We build and service 24-place disc magazines for BT40 vertical machining centres. We need the tool pot that stores one toolholder level and tips it mouth down for the changer arm.

1. Volume is 30,000 a year, at a factory cost of no more than 9 euros, assembled.
2. Holder: BT40 to JIS B 6339, 7:24, 44.45 mm at the gauge line, shank 65.4 long. The 63 mm flange lies 2 mm ahead of the gauge line. Its drive slot is 16.1 wide, with its floor 22.6 from the axis.
3. 45° pull stud: collar 23, neck 10, knob 15; shoulder 28 and end 35 behind the shank.
4. Tools weigh up to 8 kg, centred up to 70 mm ahead of the gauge line. Hold them with at least 120 N, friction not counted, and stop them turning.
5. The changer pulls with up to 400 N and pushes with up to 300 N. The mouth may sink 1 mm under that pull.
6. The pot swings on our soft 8 k6 pin, which must not wear. It lies 62.7 from the bore axis and 91 behind the gauge line, between blocks 29 apart.
7. Stored, the pot hangs below the pin. A steel fork, 14 thick with a level slot 28.5 wide, turns it 90°. The slot's centreline moves from 33.8 above the pin to 38 below. Round the disc, a fixed guide continues the slot.
8. Stops: level, a ring 43.5 from the bore axis on the pin side, within 5 mm of the mouth; mouth down, an abutment 111.5 behind the gauge line, 10 to 20 from the axis on the pin side.
9. No wider than the flange, and no more than 50 wide at the fork. Mass up to 0.4 kg.
10. Life is 500,000 swings at -10 to 60 °C, in coolant and chips, which must drain. Service is yearly; gripping parts must change with the pot on its pin.

We mill, turn, mould plastics, cut sheet and assemble. Outside suppliers offer castings, forgings, extrusions, powder metal, springs, heat treatment, grinding, plating and standard parts.

The designer's answer:

**What the changer and the fork do to the pot**

The fork's travel fixes the follower. It sits 33.8 mm above the pin when level and 38 below after a quarter turn, so it lies 33.8 further from the bore than the pin and 38 nearer the mouth. The radius is √(33.8² + 38²) = 50.9 mm.

- Level with the heaviest tool: 80 N × (91 + 70) mm = 12.9 N m, or 12.9 / 0.038 = 340 N at the fork.
- Mouth down, changer pulling: 400 × 62.7 / 33.8 = 742 N at the fork. I design for 750 N, which puts 400 + 750 = 1,150 N on the pivot.
- Mouth down, changer pushing: the rear abutment takes up to 300 × 62.7 / (62.7 − 20) = 440 N.

The changer's pull is the arm's largest load, but the tool's weight, carried in every swing, decides its depth.

**One moulding from mouth to fork**

| Option | Result |
|---|---|
| Aluminium casting | About twice the density of glass-filled nylon; taper, pivot and pin holes need machining, against a 9 euro limit |
| Nylon socket, bolted steel arm | Two 4 mm plates of 85 × 30 weigh 0.16 kg, 40% of the allowance, and add a joint |
| Socket and arm in one nylon moulding | Chosen |

The material is PA6 with 30% glass. The barrel is 60 mm across, inside the 63 flange.

A full cone inside the ribbed barrel would leave 24 − 13.8 = 10.2 mm of wall at 58 mm depth, which would sink and cool slowly. So the taper is a full band for the first 10 mm, then eight lands 2 to 3 mm wide. The wall between them stays between 3 and 4 mm, and the flutes drain coolant. Outside, pockets leave ribs 2.2 to 3.2 mm thick.

One key, 15.9 wide at its root, stands 8.5 mm ahead of the mouth. It enters the drive slot by 6.5 mm and clears its floor by 2.4. Chamfers of 1.6 lead the slot on.

The arm is 28 mm wide at the pivot and 36 at the fork. Two side walls and a middle web, all full depth, carry the pivot hub; the space between is cored and drains into the roller's gap. An 18 mm lug at the mouth meets the stop ring and ends the return swing; the fork, or the guide that continues its slot, carries the tool's weight. A pad of the same width stands 1 mm proud under the arm.

**Holding a stud that must also let go**

| Option | Result |
|---|---|
| Moulded nylon fingers | 27 long, 3 thick, bent 2.5: strain 3 × 3 × 2.5 / (2 × 27²) = 1.5%, far past nylon's fatigue range over 500,000 cycles |
| Two sprung balls | With the same springs, 2 × 46 = 92 N, short of 120 |
| Four sprung balls | 4 × 46 = 184 N: chosen |

The 9 mm balls sit in radial holes whose 60° cone seats stop them 9.8 mm from the axis. A seated stud lifts each by about 0.8 mm; the knob lifts them 7.5 + 4.5 − 9.8 = 2.2 mm.

Each spring has 1.2 wire, 8.7 outside diameter and 4.4 active coils. Its rate is 81,500 × 1.2⁴ / (8 × 7.5³ × 4.4) = 11.4 N/mm. From 15.4 free to 12.1 fitted it gives 37 N, about 46 N on a seated stud and 62 N over the knob.

If the springs pushed on the nylon barrel, it would creep at 60 °C and the hold would fade. A steel backing ring takes their thrust instead. Their ends drop into a track in its bore, which keeps ring, springs, balls and carrier together as one cartridge.

The carrier rests on six ribs in the barrel, so a hanging tool presses it onto solid material. Behind it a keyed insert is held by two 3.5 × 25 screws. Undoing these frees the gripper from the rear without touching the pivot. The insert's raised wall meets the abutment, and its 17 mm opening clears the stud's end.

**Sparing the magazine's soft pin**

Glass-filled nylon would wear a soft pin, so each pot brings its own hard surface: a nitrided sleeve, a push fit on the pin, with the hub swinging on it. Pressure is 1,150 / (9.88 × 21.5) = 5.4 MPa. A small bead in the hub snaps into the sleeve's waist and keeps it in until the pot is mounted.

**Following the fork**

An acetal roller, 28 mm across, runs dry in the 28.5 slot. Peak line pressure at 750 N is √(750 × 3,190 / (π × 12.6 × 14)) = 66 MPa, close to acetal's yield at room temperature. At 60 °C the yield is lower, and the tread's 0.05 mm crown raises the pressure, so the roller's material and tread have to be worked out for both before release, then tested for flattening.

An M8 bolt with a locknut would need more than 36 + 5.3 + 8 = 49.3 mm before any washer or thread end, leaving 0.7 of the 50 for both. A plain pin with two circlips takes 43. As a simple beam it sees 750 × 27 / 4 / 50.3 = 101 MPa.

**Pieces at 30,000 a year**

| Piece | Material | Process and what it asks |
|---|---|---|
| Body | PA6-GF30 | Injection moulding; draft, even walls, coring along the pulls |
| Rear insert | PA6-GF30 | Injection moulding; hollow underside, gate on a flat |
| Ball carrier | Sintered steel | Pressing and sintering; one thickness, ball holes drilled afterwards, then hardened |
| Backing ring | S355 | Turning from tube; track cut in the bore, zinc plated |
| Springs | Spring steel | Coiling; closed ends |
| Roller | Acetal | Injection moulding; dished faces, bore reamed |
| Roller pin | 16MnCr5 | Turning, case hardening, grinding; grooves cut soft |
| Pivot sleeve | 42CrMo4 | Turning, reaming, nitriding |

Balls, screws and DIN 471 circlips are bought.

**Building it from the rear**

1. Grease the sleeve and press it into the hub until it snaps.
2. Pack the carrier's holes with lithium grease; load balls and springs.
3. Hold the springs in with four fixture fingers, slide the ring over and draw the fingers out.
4. Drop the cartridge into the barrel, add the insert and drive both screws.
5. Hold the roller in the clevis, press the pin through and fit the circlips.
6. Check that the roller spins; measure seating and pull-out with a master holder.

**Check against the brief**

| Need | Verdict |
|---|---|
| 9 euros at 30,000 a year | Not costed: pieces and assembly have still to be priced before release; served by the one-piece body, the pressed carrier and bought standard parts |
| Holder and stud fit | Met; collar 23 in 24.6, knob 15 in 15.5; the key stops turning, with 0.2 mm key clearance at the root |
| Hold 120 N | Met: 184 N; about 160 N with the stud 0.47 mm off its place |
| Pull 400 N, push 300 N | To be tested; estimates 265 to 320 N and 195 to 225 N, greased; dry, the pull could pass 400 N and the push 300 N |
| Sink 1 mm | To be tested; estimate 0.7 mm |
| Pin and blocks | Fit met, hub 28.4 in 29; pin wear to be tested, as the sleeve can be up to 0.02 mm loose on the pin |
| Fork travel and slot | Met; 0.5 mm play |
| Stops | Met; 43.5 and 111.5 mm |
| Width 63 and 50 | Met; 60 and 43 mm |
| Mass 0.4 kg | Met; 0.325 kg |
| Life, temperature, drainage | Life missed: the arm's corner is estimated at 30 MPa, where 20 is the limit; the roller's material and tread have still to be worked out for 60 °C; the rest to be tested |
| Gripper change on the pin | Met; two screws |

**Where it is weakest**

- Release depends on grease. Dry ball holes could more than double the pull-out force, beyond what the changer has. The grease must be renewed at each yearly service, and pull-out and seating force measured before release, after a year's swings in coolant; above 400 N out or 300 N in, the holes need a lining that slides dry, at extra cost.
- In the swing, the corner at the pad under the arm is estimated at 30 MPa, against 30 to 35 for moist nylon in fatigue. That leaves no margin for 500,000 swings, so the life is missed. Should the arm crack through, the pot leaves the fork and an 8 kg tool swings down, so before release the arm must be made deeper there, with a larger radius, until the corner sees no more than 30 / 1.5 = 20 MPa. Depth and radius have still to be worked out, together with the room that the fork and the pin's blocks leave under the arm. That adds mass, with 75 g to spare. The model still has the shallower arm and the smaller radius.
- The hub's bead catches the sleeve by only 0.02 to 0.15 mm. It is for transport, not for load.
- The gripper suits the 45° stud only.

design.py (build123d, millimetres) builds the pieces and their assembly, and ends with product, the parts list, where each made piece names the folder of its shop programs. Its other words: bodies: what moves as one, the first standing still; joins: how the copies of a body hold; joints: a tree, each at 0 in the pose drawn; holds_by: the pair that keeps a setting, or hand, or load; flexible: thin and springy; stops: copies that meet at the end of a range; springs: their two ends; order: each copy with the way it comes from, and how far; show: about six seconds of the product at work; stands: false if it is held, hung or bolted down; mounted: what a wall, door or bench holds; part_of: the larger machine; carries: the load of its use; yearly: how many are made in a year; spec: the ratings, loads, sizes and flows of such a product; fills: oil, gas, sand, potting or vacuum in a vessel, not drawn; tolerances: datums, sizes and fits that matter, by piece.

FILE: design.py
"""Tilting BT40 pot for a disc tool magazine, with a four-ball pull-stud gripper."""
from math import acos, asin, atan2, copysign, degrees, dist, hypot, radians, sin, sqrt, tan

from build123d import *


# The pot's own frame: Z along the bore from the gauge line, the arm toward -X, the key toward -Y.
DRAFT, CORE_DRAFT = 1, 0.6
SLOPE, CORE_SLOPE = tan(radians(DRAFT)), tan(radians(CORE_DRAFT))
WALL, RIB = 3, 2.2
EDGE_R, FLOOR_EDGE_R, POCKET_R, BLEND_R, CHAMFER = 0.7, 0.5, 1.4, 5, 0.4
SUNK = 0.1  # blends and the key run out just under the barrel's skin

# Socket: BT40 taper 7:24 (JIS B 6339), and a key for the holder's 16.1 drive slot
GAUGE_R, TAPER, TAPER_L = 44.45 / 2, 7 / 48, 65.4
BAND_L, LANDS, LAND_W = 10, 8, 3  # behind a full band at the mouth the taper runs on as lands, which drain between them
NOSE_Z, NOSE_R = 70, 19  # where the mouth's core ends in the rear one
COLLAR_R = 12.3  # clears the pull stud's 23 collar
KEY_W, KEY_H, KEY_INNER, KEY_CHAMFER = 15.9, 8.5, 25, 1.6

# Barrel and its ribbed front
BARREL_R, LENGTH = 30, 104.5
RIM_H, RIBBED_H = 5, 58
LEDGE_Z = RIBBED_H + WALL
RING_Z, RING_PITCH, RING_COUNT = 17.5, 13.75, 3
SIDE_RIB_X = 17.5
FLOOR_R, FLARE_R, FLARE_Z = 24, 25.4, 12
SPINE_X, SPINE_W = -25.7, 24
STUB_D = 10
STUB_CORE, STUB_CORE_X, STUB_CORE_Y, STUB_CORE_PITCH = (3.6, 2.2), 25.7, -1.5, 5  # one each side of the ring rib
LUG_R, LUG_W, LUG_BLEND_R = 43.5, 18, 3

# Arm and clevis; places are (X, Z)
ARM_W, CLEVIS_W, GAP_W = 28, 36, 18
PIVOT, BOSS_R, BOSS_H = (-62.7, 91), 11.2, 0.2
KNEE, KNEE_R = (-67.3, 104), 11
AXLE, CHEEK_R, NECK_ANGLE, NECK_R = (-96.5, 53), 10, 20, 3
UNDER_Z = 73
THROAT = [(-40.5, UNDER_Z), (-30.7, 65.7), (SPINE_X, 49)]
SHOULDER, SHOULDER_R = [(-56.5, 68.5), (-76.5, 80), (-95, 75)], 2
STOP_X, STOP_Z, STOP_W, STOP_H = -67.5, 69.5, 18, 1
ARM_POCKETS = [[(-49.5, 98.5), (-48.5, 89.7), (-29.5, 89.7), (-29.5, 98.5)],
               [(-49.5, 86.3), (-52.5, 78.5), (-43.5, 76.5), (-32.7, 86.3)],
               [(-29, 86.5), (-39, 75), (-29, 72)]]
ARM_POCKET_R = 1

# Three full-depth webs carry the pivot's hub, and a slot makes each cheek a box
WEB, HUB_R = 5, 7.4
CHANNEL = [(-110, 37), (-81.5, 38), (-81.5, 64), (-71, 71), (-71, 76.2), (-55.5, 76.5), (-52.7, 83.2), (-110, 84)]
SLOT = [(-88, 105), (-87.5, 81.5), (-70.5, 81.5), (-70.2, 99), (-55.2, 99), (-54.9, 81.5), (-52.7, 81.5), (-51.8, 105)]
CHEEK_CORE = [(-110, 59.3), (-87, 59.6), (-71, 70.5), (-71, 73.5), (-77, 75.2), (-110, 75.6)]
CHEEK_CORE_W = 3.4
FORK_ROOM = 26  # the middle web ends this far from the axle, clear of the magazine's fork

# Pivot: the sleeve is a push fit on the magazine's pin (8 H8/k6), and the greased hub swings on it
SWING = 90
PIVOT_HOLE, SLEEVE_D, SLEEVE_BORE, SLEEVE_L, SLEEVE_EDGE, SLEEVE_LEAD = 10, 9.88, 8, 26.4, 0.3, 1.2
WAIST_D, WAIST_W, BEAD_H, BEAD_W = 9.2, 2.5, 0.22, 2  # a crescent bead in the hub snaps into the waist and keeps the sleeve in until the pot is mounted

# Roller and pin; grooves and circlips DIN 471 8 x 0.8
ROLLER_R, TREAD_W, TREAD_R, CROWN = 14, 15, 1.2, 0.05
ROLLER_BORE, HUB_W, DISH_R, DISH_WEB, DISH_DRAFT = 8.15, 17.4, (7, 10.3), 4, 0.2
PIN_HOLE, PIN_D, PIN_L = 7.96, 8, 43
GROOVE_D, GROOVE_W, GROOVE_Y = 7.6, 0.9, CLEVIS_W / 2 + 0.2
CLIP_T, CLIP_R, CLIP_OFFSET, CLIP_GAP, CLIP_ANGLE = 0.8, 5.2, 0.2, 2, 124
CLIP_EAR, CLIP_EYE, CLIP_EYE_D = [(0.9, 5), (6.3, 3.8), (7.2, 1)], (5, 2.4), 1.2

# Gripper for the BT40 45 degree pull stud (MAS 403 P40T-1: neck 10, knob 15).
# A seated stud lifts each ball 0.8 against 46 N: the balls hold it with 184 N, and 0.5 off its place still with twice the weight of an 8 kg tool.
# Their holes are packed with lithium grease; the changer then pushes with about 200 N and pulls with 300 N
KNOB_R = 7.5
SEAT_Z, SEAT_R, SEAT_RIBS = 84, 26.6, 6
ROOT_W, ROOT_R = 26, 5  # the barrel's bore is squared out at the arm's root, which keys the insert
CARRIER_R, CARRIER_H, CARRIER_BORE, LEAD_IN, PUNCH_FLAT = 24.4, 12.4, 15.5, 0.8, 0.2
CARRIER_HUB_R, BALL_ARM_W, SCREW_ARM_W = 12.5, 13, 8
FINGER_W, FINGER_DEPTH = 3, 2  # slots for the fixture's fingers, which hold the springs in while the ring goes over them
BALLS, BALL_D, BALL_HOLE, BALL_X, SEAT_ANGLE = 4, 9, 9.2, 9.8, 60
CARRIER_TURN = 180 / BALLS
BACKING_D, BACKING_BORE, BACKING_H, TRACK_D = 53, 49, 12, 51  # the springs' ends drop into the track and lock the ring on
SPRING_D, WIRE, COILS, SPRING_FREE = 8.7, 1.2, 4.4, 15.4
SEAT_APEX = BALL_X - BALL_D / 2 / sin(radians(SEAT_ANGLE / 2))
SEAT_RIM = SEAT_APEX + BALL_HOLE / 2 / tan(radians(SEAT_ANGLE / 2))
BALL_STROKE = KNOB_R + BALL_D / 2 - BALL_X
SPRING_X = BALL_X + sqrt(BALL_D**2 - (SPRING_D - 2 * WIRE) ** 2) / 2
SPRING_L = sqrt(TRACK_D**2 - SPRING_D**2) / 2 - SPRING_X

# Rear insert: a keyed plug that seats on the ball carrier
INSERT_Z = SEAT_Z + CARRIER_H
INSERT_H = LENGTH - INSERT_Z
SKIRT_R, GATE_FLAT = 23.2, 0.7  # the flat keeps the gate's scar off the barrel, and lets coolant out of a level pot
OPENING_R, CREST_R, CREST_Z = 8.5, 16.5, INSERT_H + 7
TAIL_X, TAIL_W, TAIL_R = -23, 30, 7
RAMP_X, RAMP_ANGLE, RAMP_R = 5.5, 45, 10

# Two thread-forming screws 3.5 x 25 clamp insert and carrier on bosses in the barrel
LOCK_D, LOCK_L, HEAD_D, HEAD_H = 3.5, 25, 6.6, 2.9
LOCK_R, LOCK_HOLE, SPOT_D = 20.5, 4, 7.2
PILOT_D, PILOT_L, LOCK_BOSS_D = 2.8, 11.5, 8
RECESS_L, RECESS_W = 3.5, 0.8
LOCKS = [(0, side * LOCK_R) for side in (1, -1)]

ON_BASE = (Align.CENTER, Align.CENTER, Align.MIN)
HANGING = (Align.CENTER, Align.CENTER, Align.MAX)


def bore_r(z):
    return GAUGE_R - TAPER * z


def turned(*corners):
    """A solid of revolution about Z from (radius, height) corners."""
    with BuildPart() as part:
        with BuildSketch(Plane.XZ):
            Polygon(*corners, align=None)
        revolve(axis=Axis.Z)
    return part.part


def drafted(sketch, plane, depth):
    """A flat sketch, stood on a plane and extruded with mould draft."""
    with BuildPart() as prism:
        extrude(sketch, depth, dir=(0, 0, 1))
        draft(prism.faces().filter_by(Plane.XY, reverse=True), Plane.XY, copysign(DRAFT, depth))
    return plane * prism.part


def blade(plane, thickness, depth, angle=CORE_DRAFT):
    """A wide slab that stands on a plane and thins toward its tip."""
    with BuildPart() as slab:
        with BuildSketch(Plane.YZ):
            Trapezoid(thickness, depth, 90 - angle, align=(Align.CENTER, Align.MIN))
        extrude(amount=LENGTH, both=True)
    return plane * slab.part


def both_sides(half):
    return [half, half.mirror(Plane.XZ)]


def arm_outline():
    """Side view of the cranked arm, running down into the socket's spine."""
    axle, rise = Vector(AXLE), Vector(KNEE) - Vector(AXLE)
    heel = axle + rise.normalized().rotate(Axis.Z, degrees(acos(CHEEK_R / rise.length))) * CHEEK_R
    neck = axle + Vector(CHEEK_R, 0).rotate(Axis.Z, NECK_ANGLE)
    with BuildSketch() as outline:
        with BuildLine():
            Polyline(THROAT[2], (SPINE_X, WALL), (-SIDE_RIB_X, WALL), (-SIDE_RIB_X, KNEE[1]), KNEE, heel)
            TangentArc(heel, neck, tangent=heel - Vector(KNEE))
            Polyline(neck, (STOP_X, STOP_Z), (STOP_X, UNDER_Z), THROAT[0])
            ThreePointArc(THROAT)
        make_face()
        for corner, radius in ((KNEE, KNEE_R), (THROAT[0], KNEE_R), (neck, NECK_R), ((STOP_X, UNDER_Z), EDGE_R)):
            fillet(outline.vertices().sort_by_distance(corner)[0], radius)
    return outline.sketch


def arm_half():
    """One side of the arm: clevis cheek, sunk flank that blends into the barrel, pivot boss and stop pad."""
    flank = Plane.XY.offset(ARM_W / 2)
    root = BLEND_R - sqrt((BARREL_R + BLEND_R - SUNK) ** 2 - (ARM_W / 2 + BLEND_R) ** 2)
    root_w = (ARM_W / 2 + BLEND_R) * BARREL_R / (BARREL_R + BLEND_R)
    with BuildPart() as relief:
        with BuildSketch(flank):
            Polygon((root, 0), (root, 2 * LENGTH), (SHOULDER[-1][0], 2 * LENGTH), *SHOULDER[::-1], (SHOULDER[0][0], 0), align=None)
            fillet(vertices().sort_by_distance(SHOULDER[1])[0], BLEND_R)
        extrude(amount=2 * BLEND_R)
        fillet(relief.edges().group_by(Axis.Z)[0].sort_by(Axis.X)[-1], BLEND_R)
        fillet(relief.edges().group_by(Axis.Z)[0].filter_by_position(Axis.Y, STOP_Z, PIVOT[1]), SHOULDER_R)
    with BuildPart() as arm:
        add(drafted(arm_outline(), Plane.XY, CLEVIS_W / 2))
        add(relief.part, mode=Mode.SUBTRACT)
        fillet([e for e in arm.edges() if e.bounding_box().min.Z > 1 and e.center().X < SPINE_X and e.center().Y > RING_Z], EDGE_R)
        with Locations((0, 0, root_w)):
            Box(2 * BARREL_R, 2 * LENGTH, BLEND_R, align=ON_BASE, mode=Mode.SUBTRACT)
        with BuildSketch(mode=Mode.PRIVATE) as front:
            Rectangle(2 * BARREL_R, 2 * RIBBED_H)
        add(drafted(front.sketch, Plane.XY.offset(CLEVIS_W / 2), (SPINE_W - CLEVIS_W) / 2), mode=Mode.SUBTRACT)
        with Locations(flank * Pos(PIVOT)):
            Cone(BOSS_R, BOSS_R - BOSS_H, BOSS_H, align=ON_BASE)
        with BuildSketch(mode=Mode.PRIVATE) as pad:
            with Locations((STOP_X, STOP_Z + CHAMFER)):
                Rectangle(2 * STOP_H, UNDER_Z - STOP_Z + 1, align=(Align.CENTER, Align.MIN))
        add(drafted(pad.sketch, Plane.XY, STOP_W / 2))
    return Plane.XZ * arm.part


def arm_pocket(corners):
    with BuildSketch() as outline:
        Polygon(*corners, align=None)
        fillet(outline.vertices(), ARM_POCKET_R)
    with BuildPart() as pocket:
        add(drafted(outline.sketch, Plane.XZ.offset(ARM_W / 2 + 1), (RIB - ARM_W) / 2 - 1))
        fillet(pocket.faces().sort_by(Axis.Y)[-1].edges(), FLOOR_EDGE_R)
    return pocket.part


def arm_core(corners, width, pull, rounded, corner_r, edge_r=0):
    """A core with that side view, which thins away from its pull; edge_r rounds its upper edges."""
    root = Plane.XZ.from_local_coords(corners[0]) + pull
    with BuildPart() as core:
        with BuildSketch(Plane.XZ) as side:
            Polygon(*corners, align=None)
            for corner in rounded:
                fillet(side.vertices().sort_by_distance(corner)[0], corner_r)
        extrude(amount=width, both=True)
        add(blade(Plane(root, pull.cross(Vector(0, 1, 0)), -pull), width, LENGTH), mode=Mode.INTERSECT)
        if edge_r:
            fillet(core.faces().filter_by(lambda f: f.normal_at().Z > 0.99).edges().sort_by(SortBy.LENGTH)[-2:], edge_r)
    return core.part


def arm_channel():
    """The roller's gap, which runs on under the pivot's hub, and the slots in the cheeks."""
    pull = Vector(-1, 0, 0)
    cheek = Pos(0, ARM_W / 2) * arm_core(CHEEK_CORE, CHEEK_CORE_W, pull, CHEEK_CORE[1:5], SHOULDER_R, ARM_POCKET_R)
    return [arm_core(CHANNEL, GAP_W + 2 * CORE_SLOPE * ROLLER_R, pull, CHANNEL[3:6], SHOULDER_R, POCKET_R), *both_sides(cheek)]


def arm_slot():
    """Coring over the pivot's hub, open into the channel so that it drains."""
    return arm_core(SLOT, GAP_W, Vector(0, 0, 1), SLOT[3:5], HUB_R)


def arm_web():
    """The middle web, between the two grooves."""
    pull = Vector(-1, 0, 1).normalized()
    with BuildPart() as web:
        add(blade(Plane(Plane.XZ.from_local_coords(PIVOT) - GAP_W * pull, (1, 0, 1), pull), WEB, CLEVIS_W, DRAFT))
        split(bisect_by=Plane(Plane.XZ.from_local_coords(AXLE), z_dir=(1, 0, 1)).offset(FORK_ROOM))
    return web.part


def stub_core():
    with BuildSketch() as core:
        with Locations((STUB_CORE_X, RING_Z)), GridLocations(0, STUB_CORE_PITCH, 1, 2):
            RectangleRounded(*STUB_CORE, EDGE_R)
    with BuildPart() as pins:
        add([drafted(cell, Plane.XZ.offset(-SIDE_RIB_X - 1), SIDE_RIB_X + 1 - STUB_CORE_Y) for cell in core.faces()])
    return pins.part


def pocket_rows():
    """Middle and height of each row of pockets."""
    levels = [RIM_H - RIB / 2, *(RING_Z + k * RING_PITCH for k in range(RING_COUNT)), RIBBED_H + RIB / 2]
    return [((low + high) / 2, high - low - RIB) for low, high in zip(levels, levels[1:])]


def pocket_floor():
    return turned((0, 0), (FLARE_R, 0), (FLOOR_R, FLARE_Z), (FLOOR_R, LENGTH), (0, LENGTH))


def spine_pockets():
    """A column of shallow pockets in the spine, under the arm."""
    with BuildSketch() as column:
        for middle, height in pocket_rows():
            with Locations((0, middle)):
                RectangleRounded(GAP_W - 1, height - POCKET_R, POCKET_R)
    with BuildPart() as pockets:
        add([drafted(cell, Plane.YZ.offset(-BARREL_R), BARREL_R - SIDE_RIB_X) for cell in column.faces()])
        add(pocket_floor(), mode=Mode.SUBTRACT)
    return pockets.part


def rib_pockets():
    """Four rows of four pockets on one side of the socket."""
    ribs = [-2 * BARREL_R, -SIDE_RIB_X, 0, SIDE_RIB_X, 2 * BARREL_R]
    with BuildSketch() as grid:
        for middle, height in pocket_rows():
            for left, right in zip(ribs, ribs[1:]):
                with Locations(((left + right) / 2, middle)):
                    RectangleRounded(right - left - RIB, height, POCKET_R)
    with BuildPart() as pockets:
        add([drafted(cell, Plane.XZ.offset(-BARREL_R), BARREL_R) for cell in grid.faces()])
        add(pocket_floor(), mode=Mode.SUBTRACT)
        with Locations((BARREL_R, 0, 0)):
            Box(BARREL_R, RIB, LENGTH, align=ON_BASE, mode=Mode.SUBTRACT)
        with Locations(Plane.YZ.offset(SIDE_RIB_X) * Pos(0, RING_Z)):
            Cylinder(STUB_D / 2, BARREL_R, align=ON_BASE, mode=Mode.SUBTRACT)
    return pockets.part


def socket_core():
    """The round steel that forms the socket, before the lands are sunk into it."""
    return turned((0, 0), (GAUGE_R, 0), (bore_r(BAND_L), BAND_L),
                  (bore_r(BAND_L) - CORE_SLOPE * (LEDGE_Z - BAND_L), LEDGE_Z), (NOSE_R, NOSE_Z), (0, NOSE_Z))


def socket_room():
    """The BT40 taper, and the flutes between its lands."""
    with BuildPart() as room:
        add(socket_core())
        with PolarLocations(0, LANDS // 2, angular_range=180):
            add(blade(Plane.XY.offset(NOSE_Z).reverse(), LAND_W + 2 * CORE_SLOPE * (NOSE_Z - RIBBED_H), NOSE_Z - BAND_L), mode=Mode.SUBTRACT)
        add(turned((0, 0), (GAUGE_R, 0), (bore_r(TAPER_L), TAPER_L), (COLLAR_R, NOSE_Z), (0, NOSE_Z)))
    return room.part


def seat_outline():
    with BuildSketch() as outline:
        Circle(SEAT_R)
        RectangleRounded(SEAT_R + SUNK, ROOT_W, ROOT_R, align=(Align.MAX, Align.CENTER))
    return outline.sketch


def rear_room():
    """The barrel's bore, with the ribs and screw bosses that the gripper sits on."""
    height = SEAT_Z - LEDGE_Z
    with BuildPart() as room:
        extrude(Pos(0, 0, LEDGE_Z) * seat_outline(), LENGTH - LEDGE_Z)
        draft(room.faces().filter_by(Plane.XY, reverse=True), Plane.XY.offset(SEAT_Z), -CORE_DRAFT)
        with PolarLocations(0, SEAT_RIBS // 2, CARRIER_TURN, 180 - CARRIER_TURN):
            add(blade(Plane.XY.offset(LEDGE_Z), LAND_W + 2 * CORE_SLOPE * WALL, height), mode=Mode.SUBTRACT)
        with Locations((0, 0, LEDGE_Z)), Locations(*LOCKS):
            Cone(LOCK_BOSS_D / 2 + CORE_SLOPE * height, LOCK_BOSS_D / 2, height, align=ON_BASE, mode=Mode.SUBTRACT)
        with Locations((0, 0, SEAT_Z)), Locations(*LOCKS):
            Cone(PILOT_D / 2 - CORE_SLOPE * PILOT_L / 2, PILOT_D / 2 + CORE_SLOPE * PILOT_L / 2, PILOT_L, align=HANGING)
        add(turned((0, NOSE_Z), (COLLAR_R, NOSE_Z), (COLLAR_R + SLOPE * height, SEAT_Z), (0, SEAT_Z)))
        add(socket_core(), mode=Mode.SUBTRACT)
    return room.part


def drive_key():
    with BuildSketch() as root:
        Circle(BARREL_R - SUNK / 2)
        with Locations((0, -KEY_INNER)):
            Rectangle(KEY_W, BARREL_R, align=(Align.CENTER, Align.MAX), mode=Mode.INTERSECT)
    with BuildPart() as key:
        add(drafted(root.sketch, Plane.XY.offset(EDGE_R), -EDGE_R - KEY_H))
        chamfer(key.edges().group_by(Axis.Z)[0].filter_by(Axis.Y), KEY_CHAMFER)
    return key.part


def sleeve_seat():
    with BuildPart() as seat:
        Cylinder(PIVOT_HOLE / 2, CLEVIS_W)
        with BuildSketch():
            Circle(PIVOT_HOLE)
            with Locations((0, -BEAD_H)):
                Circle(PIVOT_HOLE / 2, mode=Mode.SUBTRACT)
        extrude(amount=BEAD_W / 2, both=True, mode=Mode.SUBTRACT)
    return Plane.XZ * Pos(PIVOT) * seat.part


def make_body():
    with BuildPart() as body:
        # Lug and barrel; the pockets leave the ribs and the lug's top face
        with BuildSketch() as mouth:
            Circle(LUG_R)
            Rectangle(2 * LUG_R, LUG_W, align=(Align.MAX, Align.CENTER), mode=Mode.INTERSECT)
            Circle(BARREL_R)
            fillet([v for v in mouth.vertices() if abs(v.Y) > 1], LUG_BLEND_R)
            Circle(BARREL_R, mode=Mode.SUBTRACT)
        extrude(amount=2 * RIM_H)
        Cylinder(BARREL_R, LENGTH, align=ON_BASE)
        add(both_sides(rib_pockets()), mode=Mode.SUBTRACT)
        skin = [e for e in body.edges() if all(hypot(p.X, p.Y) > BARREL_R - 0.01 for p in (e @ 0, e @ 1))]
        fillet([e for e in skin if abs(e.center().Y) > 0.01 or e.is_closed], EDGE_R)
        # Arm, key, BT40 taper, coring and cross holes
        add([*both_sides(arm_half()), drive_key()])
        add([side for corners in ARM_POCKETS for side in both_sides(arm_pocket(corners))], mode=Mode.SUBTRACT)
        add([socket_room(), rear_room(), arm_slot() + arm_channel() - arm_web(), spine_pockets(), stub_core()], mode=Mode.SUBTRACT)
        fillet(body.faces().filter_by(Plane.XY).sort_by_distance((GAUGE_R + 1, 0, 0))[0].inner_wires().edges(), EDGE_R)
        add(sleeve_seat(), mode=Mode.SUBTRACT)
        with Locations(Plane.XZ * Pos(AXLE)):
            Hole(PIN_HOLE / 2)
    return body.part


def crest(inset):
    """The raised wall of the rear insert or, with an inset, the hollow under it."""
    base, top, ramp = INSERT_H / 2, CREST_Z - inset, tan(radians(RAMP_ANGLE))
    with BuildSketch() as plan:
        Circle(CREST_R - inset)
        with Locations((TAIL_X / 2 + 1, 0)):
            RectangleRounded(2 - TAIL_X - 2 * inset, TAIL_W - 2 * inset, TAIL_R - inset)
        fillet(plan.vertices().filter_by_position(Axis.X, TAIL_X / 2, 0), BLEND_R + inset)
    with BuildPart() as wall:
        add(drafted(plan.sketch, Plane.XY.offset(base), CREST_Z))
        with BuildSketch(Plane.XZ) as side:
            foot = RAMP_X - inset
            Polygon((-BARREL_R, base), (foot + (INSERT_H - base) / ramp, base), (foot - (top - INSERT_H) / ramp, top), (-BARREL_R, top), align=None)
            fillet(side.vertices().group_by(Axis.Y)[-1].sort_by(Axis.X)[-1], RAMP_R - inset)
        extrude(amount=BARREL_R, both=True, mode=Mode.INTERSECT)
    return wall.part


def insert_room():
    with BuildPart() as room:
        Cone(SKIRT_R, SKIRT_R - SLOPE * INSERT_H, INSERT_H - WALL, align=ON_BASE)
        add(crest(RIB))
        Cone(OPENING_R + RIB, OPENING_R + RIB + SLOPE * CREST_Z, CREST_Z, align=ON_BASE, mode=Mode.SUBTRACT)
        with Locations(*LOCKS):
            Cone(SPOT_D / 2 + RIB, SPOT_D / 2 + RIB + SLOPE * INSERT_H, INSERT_H, align=ON_BASE, mode=Mode.SUBTRACT)
    return room.part


def make_rear_insert():
    with BuildPart() as insert:
        extrude(seat_outline(), INSERT_H)
        split(bisect_by=Plane.YZ.offset(SEAT_R - GATE_FLAT), keep=Keep.BOTTOM)
        draft(insert.faces().filter_by(Plane.XY, reverse=True), Plane.XY, CORE_DRAFT)
        chamfer(insert.edges().group_by(Axis.Z)[-1], CHAMFER)
        add(crest(0))
        Cone(OPENING_R, OPENING_R + SLOPE * CREST_Z, CREST_Z, align=ON_BASE, mode=Mode.SUBTRACT)
        roof = [f for f in insert.faces() if f.center().Z > INSERT_H + 0.1 and f.normal_at().Z > 0.5]
        fillet([e for f in roof for e in f.edges() if sum(e in g.edges() for g in roof) == 1 and e.center().Z > INSERT_H + 0.1], EDGE_R)
        add(insert_room(), mode=Mode.SUBTRACT)
        with Locations((0, 0, WALL)), Locations(*LOCKS):
            Cone(SPOT_D / 2, SPOT_D / 2 + SLOPE * INSERT_H, INSERT_H, align=ON_BASE, mode=Mode.SUBTRACT)
            Hole(LOCK_HOLE / 2)
    return insert.part


def make_roller():
    hub, rim = DISH_R
    side = [(ROLLER_BORE / 2, 0), (ROLLER_BORE / 2, HUB_W / 2), (hub, HUB_W / 2), (hub + DISH_DRAFT, DISH_WEB / 2),
            (rim - DISH_DRAFT, DISH_WEB / 2), (rim, TREAD_W / 2), (ROLLER_R - CROWN, TREAD_W / 2)]
    with BuildPart() as roller:
        with BuildSketch(Plane.XZ) as section:
            with BuildLine():
                mirror(Polyline(side), about=Plane.XZ)
                ThreePointArc(side[-1], (ROLLER_R, 0), (ROLLER_R - CROWN, -TREAD_W / 2))
            make_face()
            fillet([*section.vertices().group_by(Axis.X)[-1], *(v for v in section.vertices() if hub < v.X < rim - SUNK and abs(v.Y) < DISH_WEB)], TREAD_R)
        revolve(axis=Axis.Z)
    return roller.part


def make_roller_pin():
    with BuildPart() as pin:
        Cylinder(PIN_D / 2, PIN_L)
        chamfer(pin.edges().filter_by(GeomType.CIRCLE), CHAMFER)
        with BuildSketch(Plane.XZ):
            with Locations((GROOVE_D / 2, 0)), GridLocations(0, 2 * GROOVE_Y + GROOVE_W, 1, 2):
                Rectangle(PIN_D, GROOVE_W, align=(Align.MIN, Align.CENTER))
        revolve(axis=Axis.Z, mode=Mode.SUBTRACT)
    return pin.part


def make_circlip():
    with BuildPart() as clip:
        with BuildSketch():
            with Locations((-CLIP_OFFSET, 0)):
                Circle(CLIP_R)
            Polygon(*[(x, -y) for x, y in CLIP_EAR], *CLIP_EAR[::-1], align=None)
            Circle(GROOVE_D / 2, mode=Mode.SUBTRACT)
            Rectangle(2 * CLIP_R, CLIP_GAP, align=(Align.MIN, Align.CENTER), mode=Mode.SUBTRACT)
            with Locations(CLIP_EYE, (CLIP_EYE[0], -CLIP_EYE[1])):
                Circle(CLIP_EYE_D / 2, mode=Mode.SUBTRACT)
        extrude(amount=CLIP_T)
    return clip.part


def make_pivot_sleeve():
    with BuildPart() as sleeve:
        Cylinder(SLEEVE_D / 2, SLEEVE_L)
        chamfer(sleeve.edges().filter_by(GeomType.CIRCLE), SLEEVE_LEAD, SLEEVE_EDGE, reference=sleeve.faces().filter_by(GeomType.CYLINDER)[0])
        Hole(SLEEVE_BORE / 2)
        chamfer(sleeve.edges(Select.LAST).filter_by(GeomType.CIRCLE), SLEEVE_EDGE)
        with BuildSketch(Plane.XZ):
            with Locations((WAIST_D / 2, 0)):
                Rectangle(SLEEVE_D, WAIST_W, align=(Align.MIN, Align.CENTER))
        revolve(axis=Axis.Z, mode=Mode.SUBTRACT)
    return sleeve.part


def make_lock_screw():
    with BuildPart() as screw:
        Cylinder(HEAD_D / 2, HEAD_H, align=ON_BASE)
        fillet(screw.edges().sort_by(Axis.Z)[-1], HEAD_H / 2)
        Cylinder(LOCK_D / 2, LOCK_L, align=HANGING)
        with Locations((0, 0, HEAD_H)), PolarLocations(0, 2, angular_range=180):
            Box(RECESS_L, RECESS_W, RECESS_L, mode=Mode.SUBTRACT)
    return screw.part


def carrier_outline():
    """A hub with an arm for each ball and each screw."""
    with BuildSketch() as outline:
        with PolarLocations(0, BALLS, CARRIER_TURN):
            Rectangle(BARREL_R, BALL_ARM_W, align=(Align.MIN, Align.CENTER))
        Rectangle(SCREW_ARM_W, 2 * BARREL_R)
        Circle(CARRIER_HUB_R)
        fillet([v for v in outline.vertices() if hypot(v.X, v.Y) < CARRIER_R], POCKET_R)
        Circle(CARRIER_R, mode=Mode.INTERSECT)
        with PolarLocations(CARRIER_R, BALLS, CARRIER_TURN):
            RectangleRounded(2 * FINGER_DEPTH, FINGER_W, EDGE_R, mode=Mode.SUBTRACT)
    return outline.sketch


def carrier_blank():
    """The ball carrier as sintered."""
    bore, face = CARRIER_BORE / 2, CARRIER_H / 2
    lead_in = turned((0, face), (bore + PUNCH_FLAT + LEAD_IN, face), (bore + PUNCH_FLAT, face - LEAD_IN), (0, face - LEAD_IN))
    with BuildPart() as blank:
        extrude(carrier_outline(), face, both=True)
        Hole(bore)
        add([lead_in, lead_in.mirror(Plane.XY)], mode=Mode.SUBTRACT)
        with Locations(*LOCKS):
            Hole(LOCK_HOLE / 2)
    return blank.part


def make_ball_carrier():
    hole = turned((0, SEAT_APEX), (BALL_HOLE / 2, SEAT_RIM), (BALL_HOLE / 2, BARREL_R), (0, BARREL_R))
    with BuildPart() as carrier:
        add(carrier_blank())
        with PolarLocations(0, BALLS, CARRIER_TURN):
            add(hole, rotation=(0, 90, 0), mode=Mode.SUBTRACT)
    return carrier.part


def make_backing_ring():
    with BuildPart() as ring:
        Cylinder(BACKING_D / 2, BACKING_H)
        Hole(BACKING_BORE / 2)
        chamfer(ring.edges().filter_by(GeomType.CIRCLE), CHAMFER)
        Cylinder(TRACK_D / 2, BALL_HOLE, mode=Mode.SUBTRACT)
    return ring.part


def make_ball():
    with BuildPart() as ball:
        Sphere(BALL_D / 2)
    return ball.part


def make_spring():
    with BuildPart() as spring:
        Cylinder(SPRING_D / 2, SPRING_L, align=ON_BASE)
        Hole(SPRING_D / 2 - WIRE)
    return spring.part


LEAN = degrees(atan2(AXLE[1], -LUG_R - AXLE[0]) - asin(ROLLER_R / dist(AXLE, (-LUG_R, 0))))
POSE = Rot(0, -LEAN, 0) * Pos(LUG_R, 0, 0)
AT_MOUTH = POSE * Rot(180, 0, 0)
AT_AXLE = POSE * Plane.XZ.location * Pos(AXLE)
AT_PIVOT = POSE * Plane.XZ.location * Pos(PIVOT)
AT_BALLS = POSE * Pos(0, 0, SEAT_Z + CARRIER_H / 2)
BALL_WAYS = [AT_BALLS * Rot(0, 0, CARRIER_TURN + k * 360 / BALLS) * Rot(0, 90, 0) for k in range(BALLS)]
SIDES = [Rot(0, 0, 0), Rot(180, 0, 0)]


def point(place, z=0):
    return list((place * Pos(0, 0, z)).position)


def way(place):
    return list(Plane(place).z_dir)


if __name__ == "__main__":
    assembly = Compound(children=[
        POSE * make_body(),  # Body-1
        POSE * Pos(0, 0, INSERT_Z) * make_rear_insert(),  # Rear insert-1
        *[POSE * Pos(x, y, INSERT_Z + WALL) * make_lock_screw() for x, y in LOCKS],  # Lock screw
        AT_BALLS * make_ball_carrier(),  # Ball carrier-1
        AT_BALLS * make_backing_ring(),  # Backing ring-1
        *[w * Pos(0, 0, BALL_X) * make_ball() for w in BALL_WAYS],  # Ball
        *[w * Pos(0, 0, SPRING_X) * make_spring() for w in BALL_WAYS],  # Spring
        AT_PIVOT * make_pivot_sleeve(),  # Pivot sleeve-1
        AT_AXLE * make_roller(),  # Roller-1
        AT_AXLE * make_roller_pin(),  # Roller pin-1
        *[AT_AXLE * Rot(0, 0, CLIP_ANGLE) * s * Pos(0, 0, GROOVE_Y) * make_circlip() for s in SIDES],  # Circlip
    ])

GRIPS = list(enumerate(BALL_WAYS, 1))
product = {
    "name": "BT40 tool magazine pot",
    "yearly": 30000,
    "part_of": "disc tool magazine of a machining centre",
    "pieces": {
        "Body": {"folder": "body", "material": "PA6-GF30", "finish": "#2e2e2e plastic"},
        "Rear insert": {"folder": "rear_insert", "material": "PA6-GF30", "finish": "#262626 plastic"},
        "Ball carrier": {"folder": "ball_carrier", "material": "sintered steel", "finish": "blackened steel"},
        "Backing ring": {"folder": "backing_ring", "material": "structural steel S355", "finish": "zinc steel"},
        "Spring": {"folder": "spring", "material": "spring steel", "finish": "blackened steel"},
        "Roller": {"folder": "roller", "material": "acetal (POM)", "finish": "#262626 plastic"},
        "Roller pin": {"folder": "roller_pin", "material": "case-hardening steel 16MnCr5", "finish": "zinc steel"},
        "Pivot sleeve": {"folder": "pivot_sleeve", "material": "alloy steel 42CrMo4", "finish": "blackened steel"},
        "Ball": {"bought": f"BALL {BALL_D}"},
        "Lock screw": {"bought": f"TAPPING {LOCK_D}x{LOCK_L}"},
        "Circlip": {"bought": "circlip DIN 471 8 x 0.8", "material": "spring steel", "finish": "steel", "grams": 0.2, "flexible": True},
    },
    "stands": False, "mounted": ["Pivot sleeve-1"],
    "bodies": {"pivot": ["Pivot sleeve-1"],
               "pot": ["Body-1", "Rear insert-1", "Lock screw-1", "Lock screw-2", "Ball carrier-1", "Backing ring-1",
                       *[f"Spring-{n}" for n, _ in GRIPS], "Roller pin-1", "Circlip-1", "Circlip-2"],
               "roller": ["Roller-1"], **{f"ball {n}": [f"Ball-{n}"] for n, _ in GRIPS}},
    "joins": [["Pivot sleeve-1", "Body-1", "snap"], ["Roller pin-1", "Body-1", "press"], *[[f"Circlip-{n}", "Roller pin-1", "snap"] for n in (1, 2)]],
    # The fork that swings the pot, with a stroke of 72 at the roller, and the stops that end its 90 degrees are the magazine's
    "joints": [{"name": "tilt", "type": "hinge", "on": "pivot", "moves": "pot", "at": point(AT_PIVOT), "axis": [0, 1, 0], "holds_by": "load"},
               {"name": "roller", "type": "hinge", "on": "pot", "moves": "roller", "at": point(AT_AXLE), "axis": way(AT_AXLE)},
               *[{"name": f"grip {n}", "type": "slide", "on": "pot", "moves": f"ball {n}", "at": point(w, BALL_X), "axis": way(w),
                  "range": [0, BALL_STROKE], "holds_by": "load"} for n, w in GRIPS]],
    "stops": [{"joint": f"grip {n}", "at": 0, "between": [f"Ball-{n}", "Ball carrier-1"]} for n, _ in GRIPS],
    "springs": [{"copy": f"Spring-{n}", "from": [f"ball {n}", point(w, SPRING_X)], "to": ["pot", point(w, SPRING_X + SPRING_L)]} for n, w in GRIPS],
    "order": [
        {"put": ["Body-1"]},
        {"put": ["Pivot sleeve-1"], "from": way(AT_PIVOT), "travel": 30},
        {"group": "gripper", "steps": [
            {"put": ["Ball carrier-1"]},
            *[{"put": [f"{piece}-{n}"], "from": way(w), "travel": 25} for n, w in GRIPS for piece in ("Ball", "Spring")],
            {"put": ["Backing ring-1"], "from": way(POSE), "travel": 20}]},
        {"put": ["@gripper"], "from": way(POSE), "travel": 30},
        {"put": ["Rear insert-1"], "from": way(POSE), "travel": 20},
        {"put": ["Lock screw-1", "Lock screw-2"], "from": way(POSE), "travel": 40},
        {"put": ["Roller-1"], "from": [-1, 0, 0], "travel": 40},
        {"put": ["Roller pin-1"], "from": way(AT_AXLE), "travel": 50},
        *[{"put": [f"Circlip-{n}"], "from": way(AT_AXLE * s), "travel": 10} for n, s in enumerate(SIDES, 1)]],
    "show": [{"move": {"tilt": LEAN + SWING}, "seconds": 1.2},
             {"move": {"tilt": LEAN, "roller": SWING}, "seconds": 1.4},
             *[{"move": {f"grip {n}": lift for n, _ in GRIPS}, "seconds": 0.5} for lift in (BALL_STROKE, 0, BALL_STROKE, 0)],
             {"move": {"tilt": LEAN + SWING, "roller": 0}, "seconds": 1.4}],
    "fills": [{"in": "Ball carrier-1", "of": "lithium grease", "litres": 0.001}],
    "carries": [{"on": ["Ball carrier-1"], "newtons": 80, "way": way(AT_MOUTH)}],  # an 8 kg tool
    "tolerances": {"Pivot sleeve": {"features": [{"at": [0, 0, 0], "size": "H8"},
                                                 *[{"at": [SLEEVE_D / 2, 0, side * SLEEVE_L / 4], "size": [-0.03, 0]} for side in (1, -1)]]},
                   "Body": {"features": [{"at": [x, side * CLEVIS_W / 3, z], "size": [-0.05, 0.05]} for (x, z), side in ((PIVOT, 1), (AXLE, 1), (AXLE, -1))]}},
    "spec": {"celsius": [-10, 60], "grams": 325,
             "mates": [["Body-1", "BT40 spindle", point(POSE), way(AT_MOUTH)]],
             "loads": [{"on": "Ball carrier-1", "newtons": 400, "way": way(AT_MOUTH), "at": point(AT_BALLS)},  # the changer's pull
                       {"on": "Roller-1", "newtons": 750, "way": way(AT_MOUTH), "at": point(AT_AXLE)}]},  # the fork, holding against it
}
